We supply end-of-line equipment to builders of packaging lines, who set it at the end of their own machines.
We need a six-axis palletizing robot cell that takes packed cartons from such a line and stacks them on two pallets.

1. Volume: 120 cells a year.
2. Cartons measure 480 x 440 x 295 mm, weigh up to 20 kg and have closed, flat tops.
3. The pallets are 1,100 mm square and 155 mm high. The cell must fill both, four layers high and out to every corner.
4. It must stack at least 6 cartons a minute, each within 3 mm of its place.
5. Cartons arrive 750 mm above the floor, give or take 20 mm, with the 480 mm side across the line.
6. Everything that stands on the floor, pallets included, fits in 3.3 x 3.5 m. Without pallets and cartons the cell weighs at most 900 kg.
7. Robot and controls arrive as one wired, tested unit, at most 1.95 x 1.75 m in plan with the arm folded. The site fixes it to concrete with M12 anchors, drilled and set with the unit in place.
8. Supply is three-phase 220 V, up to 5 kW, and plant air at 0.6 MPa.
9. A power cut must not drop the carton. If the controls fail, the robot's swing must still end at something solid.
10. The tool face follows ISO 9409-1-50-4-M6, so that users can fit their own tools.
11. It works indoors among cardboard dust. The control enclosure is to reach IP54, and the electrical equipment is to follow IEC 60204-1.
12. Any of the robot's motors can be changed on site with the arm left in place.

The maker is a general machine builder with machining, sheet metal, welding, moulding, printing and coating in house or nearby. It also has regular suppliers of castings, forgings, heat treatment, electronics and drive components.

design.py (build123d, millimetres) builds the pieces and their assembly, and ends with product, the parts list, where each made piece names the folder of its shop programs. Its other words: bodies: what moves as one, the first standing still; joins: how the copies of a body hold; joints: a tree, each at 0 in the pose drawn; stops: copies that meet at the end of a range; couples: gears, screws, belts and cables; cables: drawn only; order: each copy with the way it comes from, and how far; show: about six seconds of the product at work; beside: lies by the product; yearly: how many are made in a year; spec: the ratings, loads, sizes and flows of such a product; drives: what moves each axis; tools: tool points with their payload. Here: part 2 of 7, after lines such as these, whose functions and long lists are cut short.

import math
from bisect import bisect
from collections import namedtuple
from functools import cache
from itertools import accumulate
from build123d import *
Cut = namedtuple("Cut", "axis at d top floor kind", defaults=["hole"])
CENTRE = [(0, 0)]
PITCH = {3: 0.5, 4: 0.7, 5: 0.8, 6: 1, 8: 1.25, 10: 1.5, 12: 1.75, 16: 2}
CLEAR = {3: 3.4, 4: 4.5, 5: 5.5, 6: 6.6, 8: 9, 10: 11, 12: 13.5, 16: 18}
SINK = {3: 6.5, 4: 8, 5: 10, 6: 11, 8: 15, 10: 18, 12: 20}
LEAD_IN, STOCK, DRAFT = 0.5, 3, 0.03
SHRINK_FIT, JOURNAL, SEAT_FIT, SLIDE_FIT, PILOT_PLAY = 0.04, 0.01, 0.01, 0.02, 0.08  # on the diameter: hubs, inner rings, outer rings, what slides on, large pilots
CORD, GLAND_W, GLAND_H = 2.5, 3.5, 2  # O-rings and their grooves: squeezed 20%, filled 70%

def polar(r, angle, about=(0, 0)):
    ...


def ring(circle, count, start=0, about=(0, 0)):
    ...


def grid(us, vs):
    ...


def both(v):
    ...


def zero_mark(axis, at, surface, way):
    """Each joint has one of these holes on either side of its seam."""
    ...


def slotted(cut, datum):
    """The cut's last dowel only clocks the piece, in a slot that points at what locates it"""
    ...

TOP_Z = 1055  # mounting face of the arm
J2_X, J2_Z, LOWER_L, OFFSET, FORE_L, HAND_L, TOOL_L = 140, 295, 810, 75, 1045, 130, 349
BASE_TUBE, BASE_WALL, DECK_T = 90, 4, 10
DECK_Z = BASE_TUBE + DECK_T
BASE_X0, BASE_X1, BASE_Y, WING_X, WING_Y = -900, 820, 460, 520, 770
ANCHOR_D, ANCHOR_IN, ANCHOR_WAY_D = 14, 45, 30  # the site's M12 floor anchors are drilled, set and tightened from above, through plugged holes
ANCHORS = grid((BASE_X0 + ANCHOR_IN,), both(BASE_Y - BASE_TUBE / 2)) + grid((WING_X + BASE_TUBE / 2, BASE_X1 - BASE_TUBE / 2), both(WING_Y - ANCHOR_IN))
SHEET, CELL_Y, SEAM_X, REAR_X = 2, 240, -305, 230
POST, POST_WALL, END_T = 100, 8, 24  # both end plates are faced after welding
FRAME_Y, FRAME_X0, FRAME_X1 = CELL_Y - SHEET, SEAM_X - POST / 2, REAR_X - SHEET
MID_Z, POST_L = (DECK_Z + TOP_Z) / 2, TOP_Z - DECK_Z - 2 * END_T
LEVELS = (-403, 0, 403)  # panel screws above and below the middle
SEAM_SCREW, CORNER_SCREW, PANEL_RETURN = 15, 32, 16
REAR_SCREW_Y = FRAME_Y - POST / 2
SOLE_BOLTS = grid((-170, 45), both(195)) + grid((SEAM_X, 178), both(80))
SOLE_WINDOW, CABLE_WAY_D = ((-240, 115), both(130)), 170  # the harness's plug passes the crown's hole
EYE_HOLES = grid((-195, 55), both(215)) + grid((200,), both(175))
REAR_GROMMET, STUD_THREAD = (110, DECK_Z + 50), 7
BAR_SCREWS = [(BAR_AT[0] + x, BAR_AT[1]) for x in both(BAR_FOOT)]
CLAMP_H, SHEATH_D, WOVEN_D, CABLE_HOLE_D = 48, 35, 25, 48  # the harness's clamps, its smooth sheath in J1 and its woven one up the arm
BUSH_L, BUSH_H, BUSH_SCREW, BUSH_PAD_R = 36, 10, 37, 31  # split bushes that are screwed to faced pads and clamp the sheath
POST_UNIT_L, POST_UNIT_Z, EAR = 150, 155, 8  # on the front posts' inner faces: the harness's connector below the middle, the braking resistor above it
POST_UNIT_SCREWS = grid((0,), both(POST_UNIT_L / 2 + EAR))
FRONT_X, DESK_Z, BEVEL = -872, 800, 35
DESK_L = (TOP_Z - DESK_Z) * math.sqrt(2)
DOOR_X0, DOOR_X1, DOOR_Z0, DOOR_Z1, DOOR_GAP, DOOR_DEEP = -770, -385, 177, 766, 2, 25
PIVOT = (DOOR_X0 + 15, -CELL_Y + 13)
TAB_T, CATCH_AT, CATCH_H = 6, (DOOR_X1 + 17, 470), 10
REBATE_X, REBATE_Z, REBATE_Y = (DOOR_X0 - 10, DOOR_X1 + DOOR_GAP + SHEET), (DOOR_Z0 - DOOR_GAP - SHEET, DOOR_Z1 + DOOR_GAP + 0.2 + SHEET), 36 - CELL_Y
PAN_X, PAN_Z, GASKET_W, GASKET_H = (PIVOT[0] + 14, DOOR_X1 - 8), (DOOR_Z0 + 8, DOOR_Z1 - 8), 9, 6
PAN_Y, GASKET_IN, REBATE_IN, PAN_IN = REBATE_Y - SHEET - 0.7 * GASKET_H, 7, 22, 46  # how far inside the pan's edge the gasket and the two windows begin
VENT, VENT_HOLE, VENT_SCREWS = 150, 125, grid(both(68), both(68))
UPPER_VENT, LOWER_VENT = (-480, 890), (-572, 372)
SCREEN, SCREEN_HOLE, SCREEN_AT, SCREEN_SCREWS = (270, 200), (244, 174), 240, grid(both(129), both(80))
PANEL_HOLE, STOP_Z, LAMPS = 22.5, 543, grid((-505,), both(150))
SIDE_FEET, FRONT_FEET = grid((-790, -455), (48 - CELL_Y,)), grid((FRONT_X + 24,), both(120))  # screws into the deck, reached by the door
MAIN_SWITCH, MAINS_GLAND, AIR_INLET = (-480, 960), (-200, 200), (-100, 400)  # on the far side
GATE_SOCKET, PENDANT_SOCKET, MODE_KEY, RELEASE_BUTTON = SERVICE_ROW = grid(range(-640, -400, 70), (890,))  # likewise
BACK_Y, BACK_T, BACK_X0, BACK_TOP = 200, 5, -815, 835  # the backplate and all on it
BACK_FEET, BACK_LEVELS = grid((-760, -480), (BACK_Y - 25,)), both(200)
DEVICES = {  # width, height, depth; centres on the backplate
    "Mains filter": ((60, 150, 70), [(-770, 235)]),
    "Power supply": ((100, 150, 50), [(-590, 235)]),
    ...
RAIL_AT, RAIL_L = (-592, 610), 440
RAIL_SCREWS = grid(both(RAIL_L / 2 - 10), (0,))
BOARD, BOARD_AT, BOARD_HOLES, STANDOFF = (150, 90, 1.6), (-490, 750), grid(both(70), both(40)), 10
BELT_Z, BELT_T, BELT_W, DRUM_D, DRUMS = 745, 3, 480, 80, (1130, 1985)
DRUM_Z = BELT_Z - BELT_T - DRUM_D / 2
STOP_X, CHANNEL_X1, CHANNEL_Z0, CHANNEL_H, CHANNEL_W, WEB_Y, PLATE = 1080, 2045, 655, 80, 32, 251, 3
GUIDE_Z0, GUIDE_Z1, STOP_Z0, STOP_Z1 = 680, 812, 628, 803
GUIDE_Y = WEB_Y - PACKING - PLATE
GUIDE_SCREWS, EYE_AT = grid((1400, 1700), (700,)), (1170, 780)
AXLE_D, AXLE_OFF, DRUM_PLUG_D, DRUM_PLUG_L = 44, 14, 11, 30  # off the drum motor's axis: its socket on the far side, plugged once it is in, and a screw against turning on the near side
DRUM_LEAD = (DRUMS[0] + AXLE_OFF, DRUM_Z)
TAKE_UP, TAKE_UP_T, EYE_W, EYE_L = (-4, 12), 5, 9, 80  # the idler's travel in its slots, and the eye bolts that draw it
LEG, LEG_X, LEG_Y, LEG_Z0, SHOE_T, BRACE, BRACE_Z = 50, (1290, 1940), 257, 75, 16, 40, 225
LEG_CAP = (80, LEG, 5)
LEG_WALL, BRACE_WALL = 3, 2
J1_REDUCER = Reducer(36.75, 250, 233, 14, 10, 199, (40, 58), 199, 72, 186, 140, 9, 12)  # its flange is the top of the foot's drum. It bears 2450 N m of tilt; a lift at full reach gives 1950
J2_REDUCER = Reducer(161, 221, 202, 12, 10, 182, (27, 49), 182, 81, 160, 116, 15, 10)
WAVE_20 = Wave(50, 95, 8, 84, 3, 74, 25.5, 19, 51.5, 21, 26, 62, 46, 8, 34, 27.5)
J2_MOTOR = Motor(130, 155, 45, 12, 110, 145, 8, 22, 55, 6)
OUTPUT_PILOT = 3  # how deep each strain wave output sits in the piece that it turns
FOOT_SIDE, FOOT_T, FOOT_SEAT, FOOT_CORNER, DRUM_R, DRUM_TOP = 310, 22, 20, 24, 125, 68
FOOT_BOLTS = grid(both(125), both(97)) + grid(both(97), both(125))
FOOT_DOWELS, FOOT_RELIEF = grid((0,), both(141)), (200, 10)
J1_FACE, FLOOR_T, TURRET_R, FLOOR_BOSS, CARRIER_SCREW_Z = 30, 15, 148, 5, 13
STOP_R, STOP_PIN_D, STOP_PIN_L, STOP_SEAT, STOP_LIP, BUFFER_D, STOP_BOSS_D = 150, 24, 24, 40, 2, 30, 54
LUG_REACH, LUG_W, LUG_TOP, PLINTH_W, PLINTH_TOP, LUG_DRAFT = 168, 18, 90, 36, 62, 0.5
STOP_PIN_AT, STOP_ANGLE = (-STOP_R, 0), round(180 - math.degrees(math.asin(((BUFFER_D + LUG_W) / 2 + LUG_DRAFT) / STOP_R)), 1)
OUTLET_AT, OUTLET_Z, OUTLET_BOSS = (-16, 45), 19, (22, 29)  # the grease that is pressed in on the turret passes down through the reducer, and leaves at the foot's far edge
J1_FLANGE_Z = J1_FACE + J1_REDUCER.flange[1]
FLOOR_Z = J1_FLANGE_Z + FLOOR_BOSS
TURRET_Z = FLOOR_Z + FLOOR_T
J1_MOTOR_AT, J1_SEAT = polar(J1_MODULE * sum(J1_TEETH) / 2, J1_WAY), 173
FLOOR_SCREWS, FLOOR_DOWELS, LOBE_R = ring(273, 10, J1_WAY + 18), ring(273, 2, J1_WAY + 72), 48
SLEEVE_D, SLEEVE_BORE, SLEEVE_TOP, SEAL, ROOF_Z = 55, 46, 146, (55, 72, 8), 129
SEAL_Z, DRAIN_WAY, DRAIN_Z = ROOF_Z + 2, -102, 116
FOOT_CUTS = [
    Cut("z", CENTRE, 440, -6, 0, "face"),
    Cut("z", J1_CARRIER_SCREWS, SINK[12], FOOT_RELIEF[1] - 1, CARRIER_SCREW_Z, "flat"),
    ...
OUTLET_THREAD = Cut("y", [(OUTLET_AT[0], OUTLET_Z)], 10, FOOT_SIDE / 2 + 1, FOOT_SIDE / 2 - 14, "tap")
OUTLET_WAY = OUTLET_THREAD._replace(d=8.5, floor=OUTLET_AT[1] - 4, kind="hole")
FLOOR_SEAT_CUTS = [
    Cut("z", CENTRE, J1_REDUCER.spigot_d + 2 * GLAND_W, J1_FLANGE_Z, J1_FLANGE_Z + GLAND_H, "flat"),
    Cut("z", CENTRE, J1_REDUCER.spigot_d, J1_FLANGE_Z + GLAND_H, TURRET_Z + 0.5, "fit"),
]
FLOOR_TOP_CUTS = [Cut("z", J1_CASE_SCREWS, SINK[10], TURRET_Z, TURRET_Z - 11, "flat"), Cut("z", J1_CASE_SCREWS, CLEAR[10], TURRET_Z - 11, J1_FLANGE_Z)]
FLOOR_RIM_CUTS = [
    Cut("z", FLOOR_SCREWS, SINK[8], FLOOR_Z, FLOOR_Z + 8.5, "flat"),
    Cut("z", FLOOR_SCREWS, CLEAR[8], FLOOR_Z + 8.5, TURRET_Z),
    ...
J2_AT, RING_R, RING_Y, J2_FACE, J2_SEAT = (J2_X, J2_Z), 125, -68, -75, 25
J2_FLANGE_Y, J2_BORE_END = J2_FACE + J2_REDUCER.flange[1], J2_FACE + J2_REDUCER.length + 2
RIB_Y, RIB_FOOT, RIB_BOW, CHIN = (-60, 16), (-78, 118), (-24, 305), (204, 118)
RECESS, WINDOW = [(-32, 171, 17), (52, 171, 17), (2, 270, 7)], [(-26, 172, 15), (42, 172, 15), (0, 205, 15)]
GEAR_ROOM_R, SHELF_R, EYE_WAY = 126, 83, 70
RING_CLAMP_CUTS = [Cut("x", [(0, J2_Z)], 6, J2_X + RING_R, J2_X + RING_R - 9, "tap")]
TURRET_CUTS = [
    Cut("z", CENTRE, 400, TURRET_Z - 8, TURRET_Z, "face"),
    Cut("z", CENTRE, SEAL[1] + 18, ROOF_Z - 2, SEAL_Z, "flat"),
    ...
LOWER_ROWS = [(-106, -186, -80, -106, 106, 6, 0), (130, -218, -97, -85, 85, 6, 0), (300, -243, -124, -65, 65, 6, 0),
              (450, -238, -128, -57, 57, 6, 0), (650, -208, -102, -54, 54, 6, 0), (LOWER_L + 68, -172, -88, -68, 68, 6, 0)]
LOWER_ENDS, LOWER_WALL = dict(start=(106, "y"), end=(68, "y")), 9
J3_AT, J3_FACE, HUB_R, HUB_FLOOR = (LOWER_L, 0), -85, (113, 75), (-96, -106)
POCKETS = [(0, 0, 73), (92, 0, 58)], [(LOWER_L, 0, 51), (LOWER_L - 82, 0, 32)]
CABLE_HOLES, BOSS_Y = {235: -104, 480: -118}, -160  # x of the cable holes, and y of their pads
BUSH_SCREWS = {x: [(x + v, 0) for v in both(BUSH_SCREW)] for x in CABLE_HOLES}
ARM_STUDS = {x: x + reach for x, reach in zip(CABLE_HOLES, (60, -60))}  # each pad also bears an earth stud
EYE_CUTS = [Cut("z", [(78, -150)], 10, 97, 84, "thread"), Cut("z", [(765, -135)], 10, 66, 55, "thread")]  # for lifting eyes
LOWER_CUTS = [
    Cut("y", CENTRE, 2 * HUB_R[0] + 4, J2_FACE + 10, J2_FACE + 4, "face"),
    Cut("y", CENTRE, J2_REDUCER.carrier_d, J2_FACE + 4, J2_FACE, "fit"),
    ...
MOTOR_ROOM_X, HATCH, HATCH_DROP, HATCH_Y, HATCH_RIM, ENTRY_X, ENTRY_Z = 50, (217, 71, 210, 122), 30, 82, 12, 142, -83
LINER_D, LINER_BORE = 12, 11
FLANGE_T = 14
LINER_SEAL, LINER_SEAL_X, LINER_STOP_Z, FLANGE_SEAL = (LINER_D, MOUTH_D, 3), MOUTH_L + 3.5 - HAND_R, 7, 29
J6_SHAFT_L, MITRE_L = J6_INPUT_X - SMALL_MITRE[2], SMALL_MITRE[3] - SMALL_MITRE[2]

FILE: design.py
J6_SHAFT_CUTS = [Cut("z", ring(WAVE_20.in_circle, 6), CLEAR[3], J6_SHAFT_L, J6_SHAFT_L - 5)]

# ---- Tool flange, ISO 9409-1-50-4-M6, and the gripper
TOOL_SCREWS, TOOL_DOWEL, FLANGE_SCREWS = ring(50, 4, 45), [(25, 0)], ring(WAVE_20.out_circle, 8, 22.5)
J6_OUTPUT_R, FLANGE_SEAL_R, LINER_SEAT_R = WAVE_20.out_d / 2, FLANGE_SEAL / 2 + CORD, LINER_D / 2 + SLIDE_FIT
TOOL_FLANGE = [(FLANGE_SEAL_R, 0), (J6_OUTPUT_R, 0), (J6_OUTPUT_R, 0.5 - OUTPUT_PILOT), (J6_OUTPUT_R + 0.5, -OUTPUT_PILOT), (34.5, -OUTPUT_PILOT), (34.5, 4), (31.49, 4), (31.49, FLANGE_T - 1), (30.5, FLANGE_T),
               (16.75, FLANGE_T), (15.75, FLANGE_T - 1), (15.75, FLANGE_T - 6), (LINER_D / 2, FLANGE_T - 6), (LINER_BORE / 2, FLANGE_T - 6.5), (LINER_BORE / 2, LINER_STOP_Z),
               (LINER_SEAT_R, LINER_STOP_Z), (LINER_SEAT_R, GLAND_H + 0.3), (LINER_SEAT_R + 0.3, GLAND_H), (FLANGE_SEAL_R, GLAND_H)]
TOOL_FLANGE_CUTS = [Cut("z", FLANGE_SCREWS, SINK[4], FLANGE_T, 7, "flat"), Cut("z", FLANGE_SCREWS, CLEAR[4], 7, 0),
                    Cut("z", TOOL_SCREWS, 6, FLANGE_T, 0, "thread"), Cut("z", TOOL_DOWEL, 6, FLANGE_T, 0, "ream")]
COLLAR_D, ADAPTER_T, COLLAR_T, COLLAR_SCREWS, STEM_D, STEM_WALL = 98, 11, 8, ring(80, 6), 50, 4
ADAPTER = [(7, -5), (15.2, -5), (15.73, -4.5), (15.73, 0), (48.5, 0), (49, 0.5), (49, ADAPTER_T), (7, ADAPTER_T)]
ADAPTER_CUTS = [Cut("z", TOOL_SCREWS, SINK[6], ADAPTER_T, 4.5, "flat"), Cut("z", TOOL_SCREWS, CLEAR[6], 4.5, 0),
                Cut("z", COLLAR_SCREWS, 6, ADAPTER_T, 0, "thread"), slotted(Cut("z", TOOL_DOWEL, 6, ADAPTER_T, 0), *CENTRE), zero_mark("y", (0, ADAPTER_T / 2), -COLLAR_D / 2, 1)]
PAD, FOAM_T, SIEVE_T, PLENUM_H, HOOD, STEM_FOOT = (350, 250), 20, 3, 32, (330, 110, 30), (150, 108, 8)
PLENUM_Z = FOAM_T + SIEVE_T
HOOD_Z = PLENUM_Z + PLENUM_H
STEM_Z = HOOD_Z + HOOD[2] + STEM_FOOT[2]
# The steel stem stands in its two flanges and is welded to each on both sides (FAT 50). Swinging a 20 kg carton at 7.2 m/s2 gives a range of 26 MPa at the collar,
# under the 29 MPa that such a weld bears without limit
STEM_SOCKET, STEM_HOLE = 4, STEM_D + 0.3
STEM_L = TOOL_L - ADAPTER_T - COLLAR_T - STEM_Z + 2 * STEM_SOCKET
HOOD_SCREWS, PAD_POSTS, GRIPPER_WALL = grid(both(60), both(44)), grid((-140, -60, 60, 140), both(88)), 6
# 28 open cups of 30 mm at -50 kPa hold 990 N, over three times a 20 kg carton lifted at 5 m/s2. Each draws through a restrictor that passes 6 l/min when uncovered,
# so with 12 cups off the carton the ejector still keeps -50 kPa, and the other 16 hold 565 N
RESTRICTOR_D = 0.8
CUPS, CUP_D = [p for p in grid(range(-140, 141, 40), range(-88, 89, 44)) if p not in HOOD_SCREWS], 30
SIEVE_CUTS = [Cut("z", [p for p in CUPS if p not in PAD_POSTS], RESTRICTOR_D, SIEVE_T, 0)]
PLENUM_RIM, SPONGE, EJECTOR_SEAL, FITTINGS = 9, 3, 14, [(80, 26), (100, -36)]  # fittings: to the vacuum switch, and for blowing off
EJECTOR_X, VALVE_AT, SWITCH_AT, EXHAUST = -80, (128, -16), (122, 26), (-36, -12, 12, 36)
EXHAUST_SLOT = (12, 20)
EJECTOR_SCREWS, VALVE_SCREWS = grid([EJECTOR_X + v for v in both(40)], (0,)), grid([VALVE_AT[0] + v for v in both(24)], (VALVE_AT[1],))
PLENUM_CUTS = [
    Cut("z", HOOD_SCREWS, 6, PLENUM_H, PLENUM_H - 14, "tap"),
    Cut("z", PAD_POSTS, 6, 0, 12, "tap"),
    Cut("z", EJECTOR_SCREWS, 4, PLENUM_H, PLENUM_H - 10, "tap"),
    Cut("z", [(EJECTOR_X, 0)], EJECTOR_SEAL + 6, PLENUM_H, PLENUM_H - GLAND_H, "flat"),
    Cut("z", [(EJECTOR_X, 0)], 12, PLENUM_H, PLENUM_H - GRIPPER_WALL),
    Cut("z", FITTINGS, 5, PLENUM_H, PLENUM_H - GRIPPER_WALL - 2, "tap"),
]
HOOD_CUTS = [
    Cut("z", HOOD_SCREWS, CLEAR[6], HOOD[2], 0),
    Cut("z", CENTRE, 40, HOOD[2], HOOD[2] - GRIPPER_WALL - 1, "flat"),
    Cut("z", [VALVE_AT], 22, HOOD[2], HOOD[2] - GRIPPER_WALL),
    Cut("z", VALVE_SCREWS, 4, HOOD[2], HOOD[2] - GRIPPER_WALL, "thread"),
    Cut("z", [SWITCH_AT], 16, HOOD[2], HOOD[2] - GRIPPER_WALL, "thread"),
]


# ======== Modelling helpers. Those that take a mode act on the piece being built.
ADD, CUT = Mode.ADD, Mode.SUBTRACT
AXES = {"x": Vector(1, 0, 0), "y": Vector(0, 1, 0), "z": Vector(0, 0, 1)}
SIDE = Plane.XZ  # seen from the near side: x, z, and -y toward the viewer


def spot(axis, at, level):
    return Vector(*{"x": (level, *at), "y": (at[0], level, at[1]), "z": (*at, level)}[axis])


def across(axis, level, at=(0, 0), way=1):
    """The plane square to an axis; its x is the first of the two other axes."""
    return Plane(spot(axis, at, level), x_dir=AXES["y" if axis == "x" else "x"], z_dir=AXES[axis] * way)


def rounds(axis, d, start, end, at=CENTRE, end_d=None):
    """Cylinders, or cones, along an axis."""
    planes, length = [across(axis, start, p, math.copysign(1, end - start)) for p in at], abs(end - start)
    return [Solid.make_cone(d / 2, end_d / 2, length, p) if end_d else Solid.make_cylinder(d / 2, length, p) for p in planes]


def rod(axis, d, start, end, at=CENTRE, mode=ADD, end_d=None):
    add(rounds(axis, d, start, end, at, end_d), mode=mode, clean=False)


def block(x, y, z, mode=ADD):
    (x0, x1), (y0, y1), (z0, z1) = sorted(x), sorted(y), sorted(z)
    add(Solid.make_box(x1 - x0, y1 - y0, z1 - z0, Plane((x0, y0, z0))), mode=mode)


def prism(axis, outline, start, end, mode=ADD):
    """An outline, drawn on the two other axes, extruded along an axis."""
    plane = SIDE.offset(-start) if axis == "y" else across(axis, start)
    add([Solid.extrude(face.moved(plane.location), AXES[axis] * (end - start)) for face in outline.faces()], mode=mode)


def lathe(profile, mode=ADD):
    """A profile of (radius, z) revolved about z."""
    add(Solid.revolve(Face(Wire.make_polygon([(r, 0, z) for r, z in profile])), 360, Axis.Z), mode=mode)


def pilot_depth(cut):
    """How far the drill goes past a blind thread or dowel seat."""
    return 2 * PITCH[cut.d] + 0.5 if cut.kind == "tap" else 1.5


def pilot_d(cut):
    return round(cut.d - PITCH[cut.d] + 0.01, 1) if cut.kind in ("tap", "thread") else cut.d - 0.2


def machine(cuts):
    """Faces, bores and holes, with their lead-ins and pilot holes."""
    tools = []
    for cut in cuts:
        way = math.copysign(1, cut.floor - cut.top)
        shapes = rounds(cut.axis, cut.d, cut.top, cut.floor, cut.at)
        if cut.kind == "groove":
            shapes = [outer - inner for outer, inner in zip(rounds(cut.axis, cut.d + 2 * GLAND_W, cut.top, cut.floor, cut.at), shapes)]
        if cut.kind == "slot":
            a, b = (spot(cut.axis, p, cut.top) for p in cut.at)
            mouth = hull([(0, 0, cut.d / 2), ((b - a).length, 0, cut.d / 2)]).moved(Plane(a, x_dir=b - a, z_dir=AXES[cut.axis]).location)
            shapes = [Solid.extrude(mouth, AXES[cut.axis] * (cut.floor - cut.top))]
        tools += shapes
        if cut.kind == "fit":
            tools += rounds(cut.axis, cut.d + 2 * LEAD_IN, cut.top, cut.top + way * LEAD_IN, cut.at, cut.d)
        if cut.kind in ("tap", "dowel"):
            tools += rounds(cut.axis, pilot_d(cut), cut.floor, cut.floor + way * pilot_depth(cut), cut.at)
    if tools:
        add(tools, mode=CUT)


def hull(circles, grow=0.0):
    """The face wrapped round circles (u, v, r), given anticlockwise."""
    circles = [(Vector(u, v), r + grow) for u, v, r in circles]
    ways = [math.atan2((q - p).Y, (q - p).X) - math.acos((r - s) / (q - p).length) for (p, r), (q, s) in zip(circles, circles[1:] + circles[:1])]
    edges = []
    for k, (p, r) in enumerate(circles):
        (q, s), start, sweep = circles[(k + 1) % len(circles)], ways[k - 1], (ways[k] - ways[k - 1]) % math.tau
        out = [Vector(math.cos(start + f * sweep), math.sin(start + f * sweep)) for f in (0, 0.5, 1)]
        edges += [Edge.make_three_point_arc(*(p + v * r for v in out)), Edge.make_line(p + out[2] * r, q + out[2] * s)]
    return Face(Wire(edges))


def rounded_rectangle(x, y, r):
    return hull([(x[0] + r, y[0] + r, r), (x[1] - r, y[0] + r, r), (x[1] - r, y[1] - r, r), (x[0] + r, y[1] - r, r)])


def flared(circles, steps):
    """A solid along y through the hull of circles, grown at each of steps (y, growth)."""
    return Solid.make_loft([hull(circles, grow).moved(SIDE.offset(-y).location).outer_wire() for y, grow in steps], ruled=True)


def leaf(plane, outline, t):
    """A flat of sheet on a plane."""
    add(Solid.extrude(Face(Wire.make_polygon([plane.from_local_coords((*p, 0)) for p in outline])), plane.z_dir * t))


def setback(t, angle=90):
    """From a bend's outside corner to where its radius, one thickness inside, begins."""
    return 2 * t * math.tan(math.radians(angle / 2))


def fold(plane, a, b, angle, t, length=0, ends=(0, 0)):
    """Bends the sheet up from its edge a to b, which has the sheet on its right, and adds a flange. Gives the flange's plane: x along the bend, y outward."""
    start, end = (plane.from_local_coords((*p, 0)) for p in (a, b))
    hinge = Axis(start + plane.z_dir * 2 * t, end - start)
    add(Solid.revolve(Face(Wire.make_polygon([start, end, end + plane.z_dir * t, start + plane.z_dir * t])), angle, hinge))
    normal = plane.z_dir.rotate(Axis((0, 0, 0), hinge.direction), angle)
    flange, width = Plane(hinge.position - normal * 2 * t, x_dir=hinge.direction, z_dir=normal), (end - start).length
    if length:
        leaf(flange, [(0, 0), (width, 0), (width + ends[1], length), (-ends[0], length)], t)
    return flange


def flank(module, teeth, backlash, count=3):
    """One side of an involute tooth from root to tip, as (radius, angle from the tooth's middle)."""
    pitch, pressure = module * teeth / 2, math.radians(20)
    base, root, tip = pitch * math.cos(pressure), pitch - 1.25 * module, pitch + module
    involute = lambda a: math.tan(a) - a
    half = (math.pi * module / 2 - backlash) / (2 * pitch) + involute(pressure)
    low = max(base, root)
    radii = [low + (tip - low) * (k / (count - 1)) ** 1.2 for k in range(count)]
    return [(root, half)] * (root < base) + [(r, half - involute(math.acos(base / r))) for r in radii]


def spur(module, teeth):
    """The outline of a spur gear, with a tooth on x."""
    side, edges = flank(module, teeth, 0.06 * module), []
    point = lambda r, a: Vector(r * math.cos(a), r * math.sin(a))
    for k in range(teeth):
        a, b = math.tau * k / teeth, math.tau * (k + 1) / teeth
        up, down = [point(r, a - h) for r, h in side], [point(r, a + h) for r, h in side[::-1]]
        edges += [Edge.make_three_point_arc(*up[-3:]), Edge.make_three_point_arc(up[-1], point(side[-1][0], a), down[0]), Edge.make_three_point_arc(*down[:3]),
                  Edge.make_three_point_arc(down[-1], point(side[0][0], (a + b) / 2), point(side[0][0], b - side[0][1]))]
        edges += [Edge.make_line(*up[:2]), Edge.make_line(*down[-2:])] * (len(side) > 3)
    return Wire(edges)


def meshing(teeth, way):
    """The turn of a pinion that lies in the direction way from a gear with a tooth on x; teeth: gear, pinion."""
    return way + 180 + (180 + way * teeth[0]) / teeth[1]


def section(x, y0, y1, z0, z1, n, mid, slope, side):
    """The outline across X at x: y0 to y1 wide at height mid, z0 to z1 high. n: 2 an ellipse, 3 full, 6 nearly square; (above, below) if they differ. Both halves lean in from mid by slope, the draft."""
    y, half, edges = (y0 + y1) / 2, (y1 - y0) / 2, []
    for high, power in zip((z1 - mid, z0 - mid), n if isinstance(n, tuple) else (n, n)):
        if abs(high) < 1e-6:
            edges.append(Edge.make_line((x, y1, mid), (x, y0, mid)))
            continue
        lean = min(slope * abs(high), 0.6 * half)
        turns = [k * math.pi / 400 for k in range(401)]
        rise = [abs(math.sin(t)) ** (2 / power) if 0 < k < 400 else 0 for k, t in enumerate(turns)]
        fine = [Vector(x, y + (half - lean * r) * math.copysign(abs(math.cos(t)) ** (2 / power), math.cos(t)), mid + high * r) for t, r in zip(turns, rise)]
        run = [0, *accumulate((b - a).length for a, b in zip(fine, fine[1:]))]
        spots = [(bisect(run, s := run[-1] * k / 12) - 1, s) for k in range(1, 12)]
        points = [fine[0], *(fine[i] + (fine[i + 1] - fine[i]) * ((s - run[i]) / (run[i + 1] - run[i])) for i, s in spots), fine[-1]]
        ways = [Vector(0, -lean, way * high).normalized() * (run[-1] / 12) for way in (1, -1)]
        edges.append(Edge.make_spline(points, ways, parameters=list(range(13)), scale=False))
    return Wire([edges[side < 0], Edge.make_line((x, y0, mid), (x, y1, mid))] if side else edges)


def rounded(s, depth, how):
    """Rows that close the end s over depth: a "dome", a barrel about "y" or "z" (which narrows at its tip, for draft), or "flat" with an edge of that radius."""
    x, y0, y1, z0, z1, n, mid = s
    y, out = (y0 + y1) / 2, []
    for f in (0.12, 0.2, 0.3, 0.4, 0.5, 0.6, 0.7, 0.8, 0.87, 0.93, 0.97, 0.99, 1):
        fy, fz = {"dome": (f, f), "y": (1, f), "z": (f, 1 - (1 - f) ** 4 * 1.3), "flat": (1, 1)}[how]
        edge = abs(depth) * (1 - f) * (how == "flat")
        out.append((x + depth * (1 - math.sqrt(1 - f * f)), y + (y0 - y) * fy + edge, y + (y1 - y) * fy - edge, mid + (z0 - mid) * fz + edge, mid + (z1 - mid) * fz - edge, n, mid))
    return out


def even(rows):
    """Rows at even steps, on curves that pass through the given ones and never overshoot them: a loft through uneven sections bulges."""
    flat = [(*r[:5], *(r[5] if isinstance(r[5], tuple) else (r[5], r[5])), r[6]) for r in rows]
    steps = [math.hypot(b[0] - a[0], max(abs(v - u) for u, v in zip(a[1:5], b[1:5]))) for a, b in zip(flat, flat[1:])]
    rates = [[(v - u) / h for u, v in zip(a, b)] for a, b, h in zip(flat, flat[1:], steps)]
    slopes = [rates[0], *([2 * p * q / (p + q) if p * q > 0 else 0 for p, q in zip(a, b)] for a, b in zip(rates, rates[1:])), rates[-1]]
    out, count = [], min(max(round(sum(steps) / 15), 20), 40)
    for i in range(count):
        s, k = i * sum(steps) / (count - 1), 0
        while k < len(steps) - 1 and s > steps[k]:
            s, k = s - steps[k], k + 1
        t, h = s / steps[k], steps[k]
        r = [(1 + 2 * t) * (1 - t) ** 2 * a + t * (1 - t) ** 2 * h * p + t * t * (3 - 2 * t) * b + t * t * (t - 1) * h * q for a, b, p, q in zip(flat[k], flat[k + 1], slopes[k], slopes[k + 1])]
        out.append((*r[:5], (r[5], r[6]), r[7]))
    return out


def laid(rows, wall, start, end, past):
    rows = [(*r[:5], r[5] if len(r) > 5 else 2.5, r[6] if len(r) > 6 else (r[3] + r[4]) / 2) for r in rows]
    if wall:
        slope = lambda k, i: (rows[min(k + 1, len(rows) - 1)][i] - rows[max(k - 1, 0)][i]) / (rows[min(k + 1, len(rows) - 1)][0] - rows[max(k - 1, 0)][0])
        rows = [(r[0], *(r[i] + wall * math.hypot(1, slope(k, i)) * (1 if i % 2 else -1) for i in range(1, 5)), *r[5:]) for k, r in enumerate(rows)]
    for way, how in ((1, start), (-1, end)):
        first, rest = (rows[0], rows[1:]) if way > 0 else (rows[-1], rows[-2::-1])
        first = (first[0] + way * (wall if how else -past * bool(wall)), *first[1:])
        rows = ((rounded(first, way * max(how[0] - wall, 1), how[1]) if how else [first]) + rest)[::way]
    return even(rows)


def body(rows, wall=0.0, start=None, end=None, side=0, past=1.0, draft=1.5, at=Plane.XY):
    """A smooth solid along X through rows (x, y0, y1, z0, z1, n, mid); n and mid may be left off; mid = z0 (a flat bottom) is for solid bodies with square or dome ends only.
    start, end: (depth, "dome", "y", "z" or "flat") closes that end inside the first or last x, round or with an edge radius, and the next row lies further in than depth; None cuts it square and leaves it open.
    With wall: the room inside, which runs past an open end. side: 1 or -1 gives only what lies above or below mid; a room then reaches 1 past it, so that a half shell is the one less the other. at: where X, Y and Z lie."""
    rows = [(*r[:6], r[6] - side * bool(wall)) for r in laid(rows, wall, start, end, past)]
    near = [(rows[max(k - 1, 0)], rows[min(k + 1, len(rows) - 1)]) for k in range(len(rows))]
    steep = [min(math.hypot(1, max(abs(b[1] - a[1]), abs(b[2] - a[2])) / (b[0] - a[0])), 4) for a, b in near]
    return Solid.make_loft([at * section(*r, math.tan(math.radians(draft)) * s, side) for r, s in zip(rows, steep)])


# ======== Base and pedestal
def tube(side, wall, length):
    """Cold-formed square hollow section along z, about its middle."""
    with BuildPart() as piece:
        with BuildSketch():
            RectangleRounded(side, side, 2 * wall)
            RectangleRounded(side - 2 * wall, side - 2 * wall, wall, mode=CUT)
        extrude(amount=length / 2, both=True)
    return piece.part


def drilled_tube(side, wall, length, cuts):
    with BuildPart() as piece:
        add(tube(side, wall, length))
        machine(cuts)
    return piece.part


LONG_L, CROSS_L, WING_L = WING_X - BASE_X0, 2 * (BASE_Y - BASE_TUBE), 2 * WING_Y
LONG_CUTS = [Cut("x", [(0, ANCHOR_IN - LONG_L / 2)], d, way * BASE_TUBE / 2, way * (BASE_TUBE / 2 - BASE_WALL)) for d, way in ((ANCHOR_D, 1), (ANCHOR_WAY_D, -1))]
WING_CUTS = [Cut("y", grid((0,), both(WING_Y - ANCHOR_IN)), d, way * BASE_TUBE / 2, way * (BASE_TUBE / 2 - BASE_WALL)) for d, way in ((ANCHOR_D, -1), (ANCHOR_WAY_D, 1))]
DECK_CUTS = [Cut("z", BACK_FEET + SIDE_FEET + FRONT_FEET, 8, DECK_T, 0, "thread"), Cut("z", BAR_SCREWS, 6, DECK_T, 0, "thread")]
FRONT_POST_CUTS = [Cut("y", grid(both(SEAM_SCREW), LEVELS), 8, -POST / 2, POST_WALL - POST / 2, "thread"),
                   Cut("x", grid((FRAME_Y - POST / 2 - BACK_FEET[0][1],), BACK_LEVELS), 8, -POST / 2, POST_WALL - POST / 2, "thread"),
                   Cut("y", CENTRE, 6, POST / 2, POST / 2 - POST_WALL, "thread"),
                   Cut("y", [(x, z - POST_UNIT_Z) for x, z in POST_UNIT_SCREWS], 5, POST / 2, POST / 2 - POST_WALL, "thread")]
REAR_POST_CUTS = [Cut("y", grid((CORNER_SCREW,), LEVELS), 8, -POST / 2, POST_WALL + 3 - POST / 2, "thread"),
                  Cut("x", grid((0,), LEVELS), 8, POST / 2, POST / 2 - POST_WALL, "thread")]
SOLE_CUTS = [Cut("z", SOLE_BOLTS, CLEAR[16], END_T, 0)]
CROWN_CUTS = [Cut("z", FOOT_BOLTS, 16, END_T, 0, "thread"), Cut("z", FOOT_DOWELS, 12, END_T, 0, "ream"), Cut("z", EYE_HOLES, 10, END_T, END_T - 14, "tap")]


@cache
def make_deck():
    half = [(BASE_X0, -BASE_Y), (WING_X, -BASE_Y), (WING_X, -WING_Y), (BASE_X1, -WING_Y)]
    with BuildPart() as deck:
        with BuildSketch() as outline:
            Polygon(*half, *[(x, -y) for x, y in half[::-1]], align=None)
            fillet(outline.vertices(), 5)
        extrude(amount=DECK_T)
        rod("z", CLEAR[16], 0, DECK_T, SOLE_BOLTS, CUT)
        rod("z", ANCHOR_WAY_D, 0, DECK_T, ANCHORS, CUT)
        machine(DECK_CUTS)
    return deck.part


@cache
def make_long_tube():
    return drilled_tube(BASE_TUBE, BASE_WALL, LONG_L, LONG_CUTS)


@cache
def make_cross_tube():
    return tube(BASE_TUBE, BASE_WALL, CROSS_L)


@cache
def make_wing_tube():
    return drilled_tube(BASE_TUBE, BASE_WALL, WING_L, WING_CUTS)


@cache
def make_front_post():
    return drilled_tube(POST, POST_WALL, POST_L, FRONT_POST_CUTS)


@cache
def make_rear_post():
    return drilled_tube(POST, POST_WALL, POST_L, REAR_POST_CUTS)


@cache
def make_sole_plate():
    with BuildPart() as plate:
        prism("z", rounded_rectangle((FRAME_X0, FRAME_X1), both(FRAME_Y), 10), 0, END_T)
        prism("z", rounded_rectangle(*SOLE_WINDOW, 40), 0, END_T, CUT)
        machine(SOLE_CUTS)
    return plate.part


@cache
def make_crown_plate():
    with BuildPart() as plate:
        prism("z", rounded_rectangle((FRAME_X0, FRAME_X1), both(FRAME_Y), 3), 0, END_T)
        rod("z", CABLE_WAY_D, 0, END_T, mode=CUT)
        machine(CROWN_CUTS)
    return plate.part


def side_panel(fittings=()):
    """Lies on its outer face; x as in the cell, y up or down from the middle."""
    half, bend = (TOP_Z - DECK_Z) / 2, REAR_X - setback(SHEET)
    with BuildPart() as panel:
        block((SEAM_X + 1, bend), both(half), (0, SHEET))
        fold(Plane.XY, (bend, half), (bend, -half), 90, SHEET, PANEL_RETURN)
        rod("z", CLEAR[8], 0, SHEET, grid((SEAM_X + SEAM_SCREW, FRAME_X1 - POST / 2 + CORNER_SCREW), LEVELS), CUT)
        for (x, z), d in fittings:
            rod("z", d, 0, SHEET, [(x, z - MID_Z)], CUT)
    return panel.part


@cache
def make_near_panel():
    return side_panel()


@cache
def make_far_panel():
    return side_panel([(MAINS_GLAND, 25.5), (AIR_INLET, PANEL_HOLE)])


@cache
def make_rear_panel():
    with BuildPart() as panel:
        with BuildSketch():
            Rectangle(2 * (CELL_Y - setback(SHEET) - PANEL_RETURN - 1), TOP_Z - DECK_Z)
        extrude(amount=SHEET)
        rod("z", CLEAR[8], 0, SHEET, grid(both(REAR_SCREW_Y), LEVELS), CUT)
        rod("z", 25.5, 0, SHEET, [(REAR_GROMMET[0], REAR_GROMMET[1] - MID_Z)], CUT)
    return panel.part


# ======== Cabinet; its shell is drawn where it stands
DESK = Plane((FRONT_X, 0, DESK_Z), x_dir=(0, -1, 0), z_dir=(-1, 0, 1))  # outer face, y up the slope
FRONT = Plane((FRONT_X, 0, 0), x_dir=(0, 1, 0), z_dir=(1, 0, 0))
BACK = Plane((0, BACK_Y, 0), x_dir=(1, 0, 0), z_dir=(0, -1, 0))  # face of the backplate
TAN = math.tan(math.radians(22.5))
FRONT_Y = CELL_Y - BEVEL - SHEET * TAN - 0.1  # the sheets meet on their inner edges and are welded in the vee


@cache
def make_cabinet_front():
    """Foot, front, desk and roof in one strip."""
    back, width, low = setback(SHEET, 45), 2 * FRONT_Y, DECK_Z + setback(SHEET)
    roof_l, wing = FRAME_X0 - 1 - (FRONT_X + TOP_Z - DESK_Z) - back, FRAME_Y - FRONT_Y
    with BuildPart() as sheet:
        leaf(FRONT, [(-FRONT_Y, low), (FRONT_Y, low), (FRONT_Y, DESK_Z - back), (-FRONT_Y, DESK_Z - back)], SHEET)
        fold(FRONT, (FRONT_Y - 12, low), (12 - FRONT_Y, low), 90, SHEET, 34)
        rod("z", CLEAR[8], DECK_Z, DECK_Z + SHEET, FRONT_FEET, CUT)
        desk = fold(FRONT, (-FRONT_Y, DESK_Z - back), (FRONT_Y, DESK_Z - back), 45, SHEET, DESK_L - 2 * back)
        roof = fold(desk, (0, DESK_L - 2 * back), (width, DESK_L - 2 * back), 45, SHEET)
        run = BEVEL * math.sqrt(2) + 2
        leaf(roof, [(0, 0), (width, 0), (width + wing, run), (width + wing, roof_l), (-wing, roof_l), (-wing, run)], SHEET)
        rod("x", PANEL_HOLE, FRONT_X, FRONT_X + SHEET, [(0, STOP_Z)], CUT)
        rod("z", PANEL_HOLE, TOP_Z - SHEET, TOP_Z, LAMPS, CUT)
        with BuildSketch(DESK):
            with Locations((0, SCREEN_AT)):
                RectangleRounded(*SCREEN_HOLE, 2)
                with Locations(*SCREEN_SCREWS):
                    Circle(CLEAR[4] / 2)
        extrude(amount=-SHEET, mode=CUT)
    return sheet.part


def side_plane(way):
    """way: -1 the near side, 1 the far one."""
    return Plane((0, way * CELL_Y, 0), x_dir=(1, 0, 0), z_dir=(0, -way, 0))

def cabinet_side(way):
    plane = side_plane(way)
    inset, low = BEVEL + setback(SHEET, 45), DECK_Z + setback(SHEET)
    knee = (FRONT_X + inset, DESK_Z - inset * TAN)
    crest = (knee[0] + TOP_Z - knee[1], TOP_Z)
    bevel = BEVEL * math.sqrt(2) - setback(SHEET, 45) - SHEET * TAN - 0.1
    mitre, run_out = bevel * TAN / math.sqrt(2) - 0.3, bevel / math.sqrt(2)

    def flange(a, b, angle, length, ends=(0, 0)):
        a, b = (a[0], way * a[1]), (b[0], way * b[1])
        fold(plane, *((a, b) if way > 0 else (b, a)), angle, SHEET, length, ends[::way])

    with BuildPart() as side:
        leaf(plane, [(x, way * z) for x, z in [(knee[0], low), knee, crest, (SEAM_X - 1, TOP_Z), (SEAM_X - 1, low)]], SHEET)
        flange((knee[0], low), (knee[0], knee[1] - 1), 45, bevel, (3.5, mitre))
        flange(polar(1, 45, knee), polar(-2, 45, crest), 45, bevel, (mitre, -run_out))
        flange((FRAME_X0 - 5, low), (knee[0] + 12, low), 90, 27 if way > 0 else 57)
        wall = (way * CELL_Y, way * FRAME_Y)
        rod("y", CLEAR[8], *wall, [(SEAM_X - SEAM_SCREW, MID_Z + z) for z in LEVELS], CUT)
        if way < 0:
            prism("y", rounded_rectangle((DOOR_X0 - DOOR_GAP, DOOR_X1 + DOOR_GAP), (DOOR_Z0 - DOOR_GAP, DOOR_Z1 + DOOR_GAP), 1), *wall, CUT)
            vent_holes(UPPER_VENT)
            rod("z", CLEAR[8], DECK_Z, DECK_Z + SHEET, SIDE_FEET, CUT)
        else:
            rod("y", PANEL_HOLE, *wall, [MAIN_SWITCH, *SERVICE_ROW], CUT)
    return side.part


def vent_holes(at):
    prism("y", rounded_rectangle(*[[c + v for v in both(VENT_HOLE / 2)] for c in at], 2), -CELL_Y, -FRAME_Y, CUT)
    rod("y", CLEAR[4], -CELL_Y, -FRAME_Y, [(at[0] + u, at[1] + v) for u, v in VENT_SCREWS], CUT)


@cache
def make_near_side():
    return cabinet_side(-1)


@cache
def make_far_side():
    return cabinet_side(1)


@cache
def make_door():
    plane, back = side_plane(-1), setback(SHEET)
    x1, z0, z1 = DOOR_X1 - back, -DOOR_Z0 - back, -DOOR_Z1 + back
    with BuildPart() as door:
        leaf(plane, [(DOOR_X0, z0), (x1, z0), (x1, z1), (DOOR_X0, z1)], SHEET)
        for a, b in (((DOOR_X0, z0), (x1 - 2, z0)), ((x1, z0 - 2), (x1, z1 + 2)), ((x1 - 2, z1), (DOOR_X0, z1))):
            fold(plane, a, b, 90, SHEET, DOOR_DEEP - back)
        rod("z", 6.3, DOOR_Z0, DOOR_Z1, [PIVOT], CUT)
        vent_holes(LOWER_VENT)
    return door.part


def door_window(inset):
    return rounded_rectangle(*[(a + inset, b - inset) for a, b in (PAN_X, PAN_Z)], max(24 - inset, 6))


def tray(x, z, y, inset):
    """A frame of sheet with its back at y, and four flanges that reach the near side's inner face; they meet on their inner edges and are welded in the vee."""
    plane, back, relief = SIDE.offset(-y), setback(SHEET), 1.5
    (x0, x1), (z0, z1) = [(a + back, b - back) for a, b in (x, z)]
    corners, ear, depth = [Vector(p) for p in ((x0, z0), (x0, z1), (x1, z1), (x1, z0))], relief + SHEET - 0.1, y + FRAME_Y - back
    leaf(plane, [(p.X, p.Y) for p in corners], SHEET)
    for a, b in zip(corners, corners[1:] + corners[:1]):
        step, width = (b - a).normalized() * relief, (b - a).length - 2 * relief
        flange = fold(plane, tuple(a + step)[:2], tuple(b - step)[:2], 90, SHEET)
        leaf(flange, [(-ear, 0), (width + ear, 0), (width + ear, depth), (-ear, depth)], SHEET)
    prism("y", door_window(inset), y, y - SHEET, CUT)


@cache
def make_door_rebate():
    with BuildPart() as rebate:
        tray(REBATE_X, REBATE_Z, REBATE_Y, REBATE_IN)
        rod("z", CLEAR[6], *REBATE_Z, [PIVOT], CUT)
    return rebate.part


@cache
def make_door_pan():
    with BuildPart() as pan:
        tray(PAN_X, PAN_Z, PAN_Y, PAN_IN)
    return pan.part


TAB_CUTS = [Cut("z", CENTRE, 6, TAB_T, 0, "thread")]


@cache
def make_door_tab():
    """Welded inside the near side: two carry the door's pivots, one its catch."""
    with BuildPart() as tab:
        with BuildSketch() as outline:
            with Locations((0, -FRAME_Y - PIVOT[1])):
                Rectangle(24, 23, align=(Align.CENTER, Align.MIN))
            fillet(outline.vertices().group_by(Axis.Y)[-1], 5)
        extrude(amount=TAB_T)
        machine(TAB_CUTS)
    return tab.part


def device_screws(name):
    (_, height, _), places = DEVICES[name]
    return [(x, z + v) for x, z in places for v in both(height / 2 + EAR)]


DEVICE_SCREWS = [p for name in DEVICES for p in device_screws(name)] + [(RAIL_AT[0] + u, RAIL_AT[1] + v) for u, v in RAIL_SCREWS]
BOARD_SCREWS = [(BOARD_AT[0] + u, BOARD_AT[1] + v) for u, v in BOARD_HOLES]
BACKPLATE_CUTS = [Cut("y", DEVICE_SCREWS, 5, BACK_Y, BACK_Y + BACK_T, "thread"), Cut("y", BOARD_SCREWS, 3, BACK_Y, BACK_Y + BACK_T, "thread")]


@cache
def make_backplate():
    plane, back = BACK.offset(-BACK_T), setback(BACK_T)
    x1, z0 = FRAME_X0 - back, DECK_Z + back
    with BuildPart() as plate:
        leaf(plane, [(BACK_X0, z0), (x1, z0), (x1, BACK_TOP), (BACK_X0, BACK_TOP)], BACK_T)
        fold(plane, (x1 - 10, z0), (BACK_X0, z0), 90, BACK_T, 38)
        fold(plane, (x1, BACK_TOP), (x1, z0 + 30), 90, BACK_T, 38)
        rod("z", CLEAR[8], DECK_Z, DECK_Z + BACK_T, BACK_FEET, CUT)
        rod("x", CLEAR[8], FRAME_X0 - BACK_T, FRAME_X0, [(BACK_FEET[0][1], MID_Z + z) for z in BACK_LEVELS], CUT)
        machine(BACKPLATE_CUTS)
    return plate.part


@cache
def make_brake_board():
    with BuildPart() as board:
        with BuildSketch():
            RectangleRounded(*BOARD[:2], 3)
            with Locations(*BOARD_HOLES):
                Circle(1.6, mode=CUT)
        extrude(amount=BOARD[2])
    return board.part


# ======== Conveyor
CHANNEL_Z = CHANNEL_Z0 + CHANNEL_H / 2
LEG_L, LONG_BRACE_L, CROSS_BRACE_L = CHANNEL_Z0 - LEG_CAP[2] - LEG_Z0 - SHOE_T, LEG_X[1] - LEG_X[0] - LEG, 2 * LEG_Y - LEG
SHOE_CUTS = [Cut("z", CENTRE, 16, SHOE_T, 0, "thread")]


def frame_holes(way, height):
    """Through a guide and its channel: screws, the drum motor's axle, and the idler's slot. height: gives y in the piece from z in the cell."""
    rod("z", CLEAR[8], 0, PLATE, [(x, height(z)) for x, z in GUIDE_SCREWS + [(DRUMS[0], DRUM_Z)]], CUT)
    rod("z", DRUM_PLUG_D if way > 0 else CLEAR[5], 0, PLATE, [(DRUM_LEAD[0], height(DRUM_LEAD[1]))], CUT)
    prism("z", hull([(DRUMS[1] + x, height(DRUM_Z), CLEAR[8] / 2) for x in TAKE_UP]), 0, PLATE, CUT)


def channel(way):
    """Lies on its web, flanges up; x as in the cell, y from the middle of its height."""
    half, ends = CHANNEL_H / 2 - setback(PLATE), (STOP_X + PLATE, CHANNEL_X1)
    with BuildPart() as rail:
        block(ends, both(half), (0, PLATE))
        fold(Plane.XY, (ends[0], half), (ends[1], half), 90, PLATE, CHANNEL_W - setback(PLATE))
        fold(Plane.XY, (ends[1], -half), (ends[0], -half), 90, PLATE, CHANNEL_W - setback(PLATE))
        frame_holes(way, lambda z: way * (CHANNEL_Z - z))
    return rail.part


@cache
def make_near_channel():
    return channel(-1)


@cache
def make_far_channel():
    return channel(1)


@cache
def make_leg():
    return tube(LEG, LEG_WALL, LEG_L)


@cache
def make_long_brace():
    return tube(BRACE, BRACE_WALL, LONG_BRACE_L)


@cache
def make_cross_brace():
    return tube(BRACE, BRACE_WALL, CROSS_BRACE_L)


@cache
def make_leg_shoe():
    with BuildPart() as shoe:
        prism("z", rounded_rectangle(both(LEG / 2), both(LEG / 2), 6), 0, SHOE_T)
        machine(SHOE_CUTS)
    return shoe.part


@cache
def make_leg_cap():
    with BuildPart() as cap:
        prism("z", rounded_rectangle(both(LEG_CAP[0] / 2), both(LEG_CAP[1] / 2), 5), 0, LEG_CAP[2])
    return cap.part


EYE_Y = WEB_Y + PLATE + EYE_W / 2


@cache
def make_take_up_plate():
    """Closes a channel's end; x outward and y up from the eye bolt."""
    with BuildPart() as plate:
        prism("z", rounded_rectangle((GUIDE_Y - EYE_Y, WEB_Y + CHANNEL_W - EYE_Y), (CHANNEL_Z0 - DRUM_Z, CHANNEL_Z0 + CHANNEL_H - DRUM_Z), 3), 0, TAKE_UP_T)
        rod("z", CLEAR[8], 0, TAKE_UP_T, mode=CUT)
    return plate.part


def guide(way):
    with BuildPart() as strip:
        prism("z", rounded_rectangle((STOP_X + PLATE, CHANNEL_X1 - 1), (GUIDE_Z0, GUIDE_Z1), 2), 0, PLATE)
        frame_holes(way, lambda z: z)
        if way > 0:
            rod("z", PANEL_HOLE, 0, PLATE, [EYE_AT], CUT)
    return strip.part


@cache
def make_near_guide():
    return guide(-1)


@cache
def make_far_guide():
    return guide(1)


@cache
def make_slider_bed():
    """Lies on the face that the belt runs over."""
    half, ends = GUIDE_Y - setback(SHEET), (DRUMS[0] + 50, DRUMS[1] - 50)
    with BuildPart() as bed:
        block(ends, both(half), (0, SHEET))
        fold(Plane.XY, (ends[0], half), (ends[1], half), 90, SHEET, 22)
        fold(Plane.XY, (ends[1], -half), (ends[0], -half), 90, SHEET, 22)
    return bed.part


@cache
def make_end_stop():
    half, top = WEB_Y + CHANNEL_W, STOP_Z1 - STOP_Z0 - setback(PLATE)
    with BuildPart() as stop:
        block(both(half), (0, top), (0, PLATE))
        fold(Plane.XY, (-half, top), (half, top), 90, PLATE, 16)
    return stop.part


# ======== Arm castings: each is its rough casting, less what the mill takes
def crowned(profile, axis):
    """A body of revolution about x or y through (level, radius), faired by a spline."""
    points = [spot(axis, (r, 0), level) for level, r in profile]
    ends = [spot(axis, (0, 0), profile[k][0]) for k in (-1, 0)]
    rim = Wire([Edge.make_spline(points), *Wire.make_polygon([points[-1], *ends, points[0]], close=False).edges()])
    return Solid.revolve(Face(rim), 360, Axis((0, 0, 0), AXES[axis]))


@cache
def foot_casting():
    with BuildPart() as casting:
        for z, side in ((-STOCK, FOOT_SIDE + 1), (FOOT_T, FOOT_SIDE - 1)):
            with BuildSketch(Plane.XY.offset(z)) as plate:
                Rectangle(side, side)
                chamfer(plate.vertices(), FOOT_CORNER)
        loft(ruled=True)
        rod("z", 2 * DRUM_R + 2, FOOT_T, DRUM_TOP + STOCK, end_d=2 * DRUM_R - 2)
        rod("z", 230, DRUM_TOP + STOCK, J1_FACE + 4, mode=CUT, end_d=226)
        fillet([e for e in casting.edges().filter_by(GeomType.CIRCLE) if e.center().Z < DRUM_TOP], 4)
        for z, half, draft in ((-STOCK, PLINTH_W / 2 + 2, 2.5), (PLINTH_TOP, PLINTH_W / 2, 1), (PLINTH_TOP + 4, LUG_W / 2 + 2.5, 0.8), (DRUM_TOP + 1, LUG_W / 2 + LUG_DRAFT, 0.6), (LUG_TOP, LUG_W / 2, 0)):
            with BuildSketch(Plane.XY.offset(z)):  # plinth and lug of the J1 stop
                add(rounded_rectangle((DRUM_R - 5 - draft, LUG_REACH + draft), both(half), 3))
        loft(ruled=True)
        for z, draft in ((FOOT_T - 1, 0.5), (OUTLET_BOSS[1], 0)):
            with BuildSketch(Plane.XY.offset(z)):  # rib over the grease outlet
                add(rounded_rectangle([OUTLET_AT[0] + v for v in both(OUTLET_BOSS[0] / 2 + draft)], (DRUM_R - 8, FOOT_SIDE / 2 - 1 + draft), 3))
        loft(ruled=True)
    return casting.part


@cache
def foot_room():
    """The relief underneath, and the way for the cables."""
    (r, depth), hole = (FOOT_RELIEF[0] / 2, FOOT_RELIEF[1]), SLEEVE_D / 2 - 4
    with BuildPart() as room:
        lathe([(0, -25), (r - 2, -25), (r, -STOCK), (r - 4, depth), (hole, depth), (hole - 1, J1_FACE + 30), (0, J1_FACE + 30)])
    return room.part


@cache
def make_foot():
    with BuildPart() as foot:
        add(foot_casting())
        add(foot_room(), mode=CUT)
        machine([*FOOT_CUTS, OUTLET_THREAD, OUTLET_WAY])
    return foot.part


def shelf_outline(r, z):
    """Round the J1 motor, and on to the parting."""
    (x, y), wide = J1_MOTOR_AT, r + DRAFT * J1_MOTOR_AT[1]
    a, b = polar(r, 2, (x, y)), polar(r, 178, (x, y))
    return Wire([Edge.make_three_point_arc((*a, z), (x, y + r, z), (*b, z)), Edge.make_line((*b, z), (x - wide, 0, z)),
                 Edge.make_three_point_arc((x - wide, 0, z), (x, -0.3 * r, z), (x + wide, 0, z)), Edge.make_line((x + wide, 0, z), (*a, z))])


def rib_outline(y):
    """The upright that carries the shoulder ring, drawn in by its draft."""
    middle, size = Vector(70, y, 230), 1 - abs(y) * DRAFT / 110
    foot, bow, crest, jaw, chin = [middle + (Vector(x, y, z) - middle) * size for x, z in (RIB_FOOT, RIB_BOW, polar(RING_R - 5, 112, J2_AT), polar(RING_R - 5, -30, J2_AT), CHIN)]
    return Wire([Edge.make_three_point_arc(foot, bow, crest), *Wire.make_polygon([crest, jaw, chin, foot], close=False).edges()])


@cache
def turret_outside():
    with BuildPart() as rib:
        add(Solid.make_loft([rib_outline(y) for y in (RIB_Y[0], 0, RIB_Y[1])], ruled=True))
        fillet(rib.edges().group_by(Axis.Y)[0] + rib.edges().group_by(Axis.Y)[-1], 6)
        rod("z", 182, J1_SEAT + 2, 300, [J1_MOTOR_AT], CUT)  # room to mill the motor's seat
    with BuildPart() as shelf:
        add(Solid.make_loft([shelf_outline(r, z) for r, z in ((LOBE_R, TURRET_Z - STOCK), (LOBE_R + 8, 153), (SHELF_R, 158), (SHELF_R + 1, J1_SEAT + 6))], ruled=True))
        prism("x", Face(Wire.make_polygon([(y, J1_SEAT + z) for y, z in ((-200, 1), (0, 5), (200, 1), (200, 9), (-200, 9))])), -250, 0, CUT)  # draft
    with BuildPart() as web:  # under the shelf
        add(Solid.extrude(Face(shelf_outline(SHELF_R - 2, 135)), (0, 0, 25)))
        rod("z", 244, 135, 160, mode=Mode.INTERSECT)
    with BuildPart() as casting:
        lathe([(0, TURRET_Z - STOCK), (TURRET_R, TURRET_Z - STOCK), (TURRET_R, 122), (124, 145), (0, 151)])
        fillet([e for e in casting.edges().filter_by(GeomType.CIRCLE) if e.center().Z > TURRET_Z], 12)
        add(rib.part)
        add(flared(RECESS, [(RIB_Y[0] - 1, 1.5), (-24, 0)]), mode=CUT)
        add(flared(WINDOW, [(-30, 1), (0, 0), (30, 1)]), mode=CUT)
        for y, d in ((RING_Y - STOCK, 2 * RING_R - 4), (RIB_Y[1] + 3, 2 * RING_R - 2)):  # shoulder ring
            rod("y", 2 * RING_R, 0, y, [J2_AT], end_d=d)
        rod("y", 190, RIB_Y[1], J2_SEAT + STOCK, [J2_AT], end_d=186)
        rod("y", J2_REDUCER.flange_d - 3, RING_Y - STOCK, J2_FLANGE_Y - STOCK, [J2_AT], CUT, J2_REDUCER.flange_d - 7)
        rod("y", J2_REDUCER.spigot_d - 5, J2_FLANGE_Y - STOCK, 0, [J2_AT], CUT, J2_REDUCER.spigot_d - 8)
        rod("y", J2_MOTOR.pilot_d - 8, 0, J2_SEAT + STOCK, [J2_AT], CUT, J2_MOTOR.pilot_d - 5)
        lug = polar(RING_R, EYE_WAY, J2_AT)  # for a lifting eye
        add(flared([(lug[0] - 8, lug[1] - 2, 14), (lug[0] + 8, lug[1] - 7, 14)], [(-14, -1), (0, 0), (12, -1)]))
        add([shelf.part, web.part])
        rod("z", STOP_BOSS_D, TURRET_Z - STOCK, FLOOR_Z + STOP_SEAT, [STOP_PIN_AT])
        rod("z", STOP_BOSS_D, FLOOR_Z + STOP_SEAT, 160, [STOP_PIN_AT], end_d=24)
    return casting.part


@cache
def gear_room():
    with BuildPart() as room:
        lathe([(0, TURRET_Z - 40), (GEAR_ROOM_R + 2, TURRET_Z - 40), (GEAR_ROOM_R, ROOF_Z), (0, ROOF_Z)])
        fillet(room.edges().filter_by(GeomType.CIRCLE).sort_by(Axis.Z)[-1], 4)
        rod("z", 54, TURRET_Z - 10, J1_SEAT - 12, [J1_MOTOR_AT], end_d=50)
    return room.part


DRAIN = Plane((*polar(TURRET_R, DRAIN_WAY), DRAIN_Z), z_dir=(*polar(1, DRAIN_WAY), 0))


@cache
def make_turret():
    with BuildPart() as turret:
        add(turret_outside())
        add(gear_room(), mode=CUT)
        machine(TURRET_CUTS + RING_CLAMP_CUTS)
        with Locations(DRAIN):
            Cylinder(4, 54, mode=CUT)
    return turret.part


@cache
def turret_floor_outline():
    with BuildSketch() as outline:
        Circle(TURRET_R)
        add(Face(shelf_outline(LOBE_R, 0)))
        with Locations(STOP_PIN_AT):
            Circle(STOP_BOSS_D / 2)
        fillet([v for v in outline.vertices() if abs(math.hypot(v.X, v.Y) - TURRET_R) < 0.01 and v.X < 0], 8)
    return outline.sketch


@cache
def make_turret_floor():
    with BuildPart() as floor:
        prism("z", turret_floor_outline(), FLOOR_Z, TURRET_Z)
        rod("z", J1_REDUCER.flange_d, FLOOR_Z, J1_FLANGE_Z)
        machine(FLOOR_SEAT_CUTS + FLOOR_TOP_CUTS + FLOOR_RIM_CUTS)
    return floor.part


@cache
def lower_arm_outside():
    with BuildPart() as casting:
        add(body(LOWER_ROWS, **LOWER_ENDS))
        for at, r, face, back in zip([(0, 0), J3_AT], HUB_R, (J2_FACE, J3_FACE), (-150, -128)):
            add(crowned([(back, r - 20), (back * 0.8 + face * 0.2, r - 7), (face - 12, r - 0.5), (face + 4 + STOCK, r)], "y").moved(Pos(at[0], 0, 0)))
        for x, y in CABLE_HOLES.items():
            tail = x - math.copysign(BUSH_SCREW, ARM_STUDS[x] - x)
            prism("y", hull([(ARM_STUDS[x], 0, 11), (x, 0, BUSH_PAD_R), (tail, 0, 10), (x, 0, BUSH_PAD_R)]), y - 24, y + STOCK)
    return casting.part


@cache
def lower_arm_room():
    """The hollow, its two pockets and its two cable holes."""
    with BuildPart() as room:
        add(body(LOWER_ROWS, LOWER_WALL, **LOWER_ENDS))
        for at, r, floor in zip([(0, 0), J3_AT], HUB_R, HUB_FLOOR):
            rod("y", 2 * r + 6, floor - STOCK, -60, [at], CUT)
        for pocket, deep in zip(POCKETS, (-150, -140)):
            prism("y", hull(pocket), -270, deep)
        for x, y in CABLE_HOLES.items():  # bosses behind the bushes' screws
            rod("y", 20, y, y - 19, BUSH_SCREWS[x], CUT, 14)
        rod("y", CABLE_HOLE_D, -160, -60, grid(CABLE_HOLES, (0,)))
        rod("y", 50, HUB_FLOOR[1], BOSS_Y, [J3_AT], CUT, 44)  # boss of the grease plug
    return room.part


@cache
def make_lower_arm():
    with BuildPart() as arm:
        add(lower_arm_outside())
        add(lower_arm_room(), mode=CUT)
        machine(LOWER_CUTS + EYE_CUTS)
    return arm.part


def hatch_outline(rim=0):
    x, z, length, height = HATCH
    return [(x + u * (length / 2 - 14 - rim), z + v * (height / 2 - 14 - rim) - HATCH_DROP * (u == v == -1), 14) for u, v in ((-1, -1), (1, -1), (1, 1), (-1, 1))]
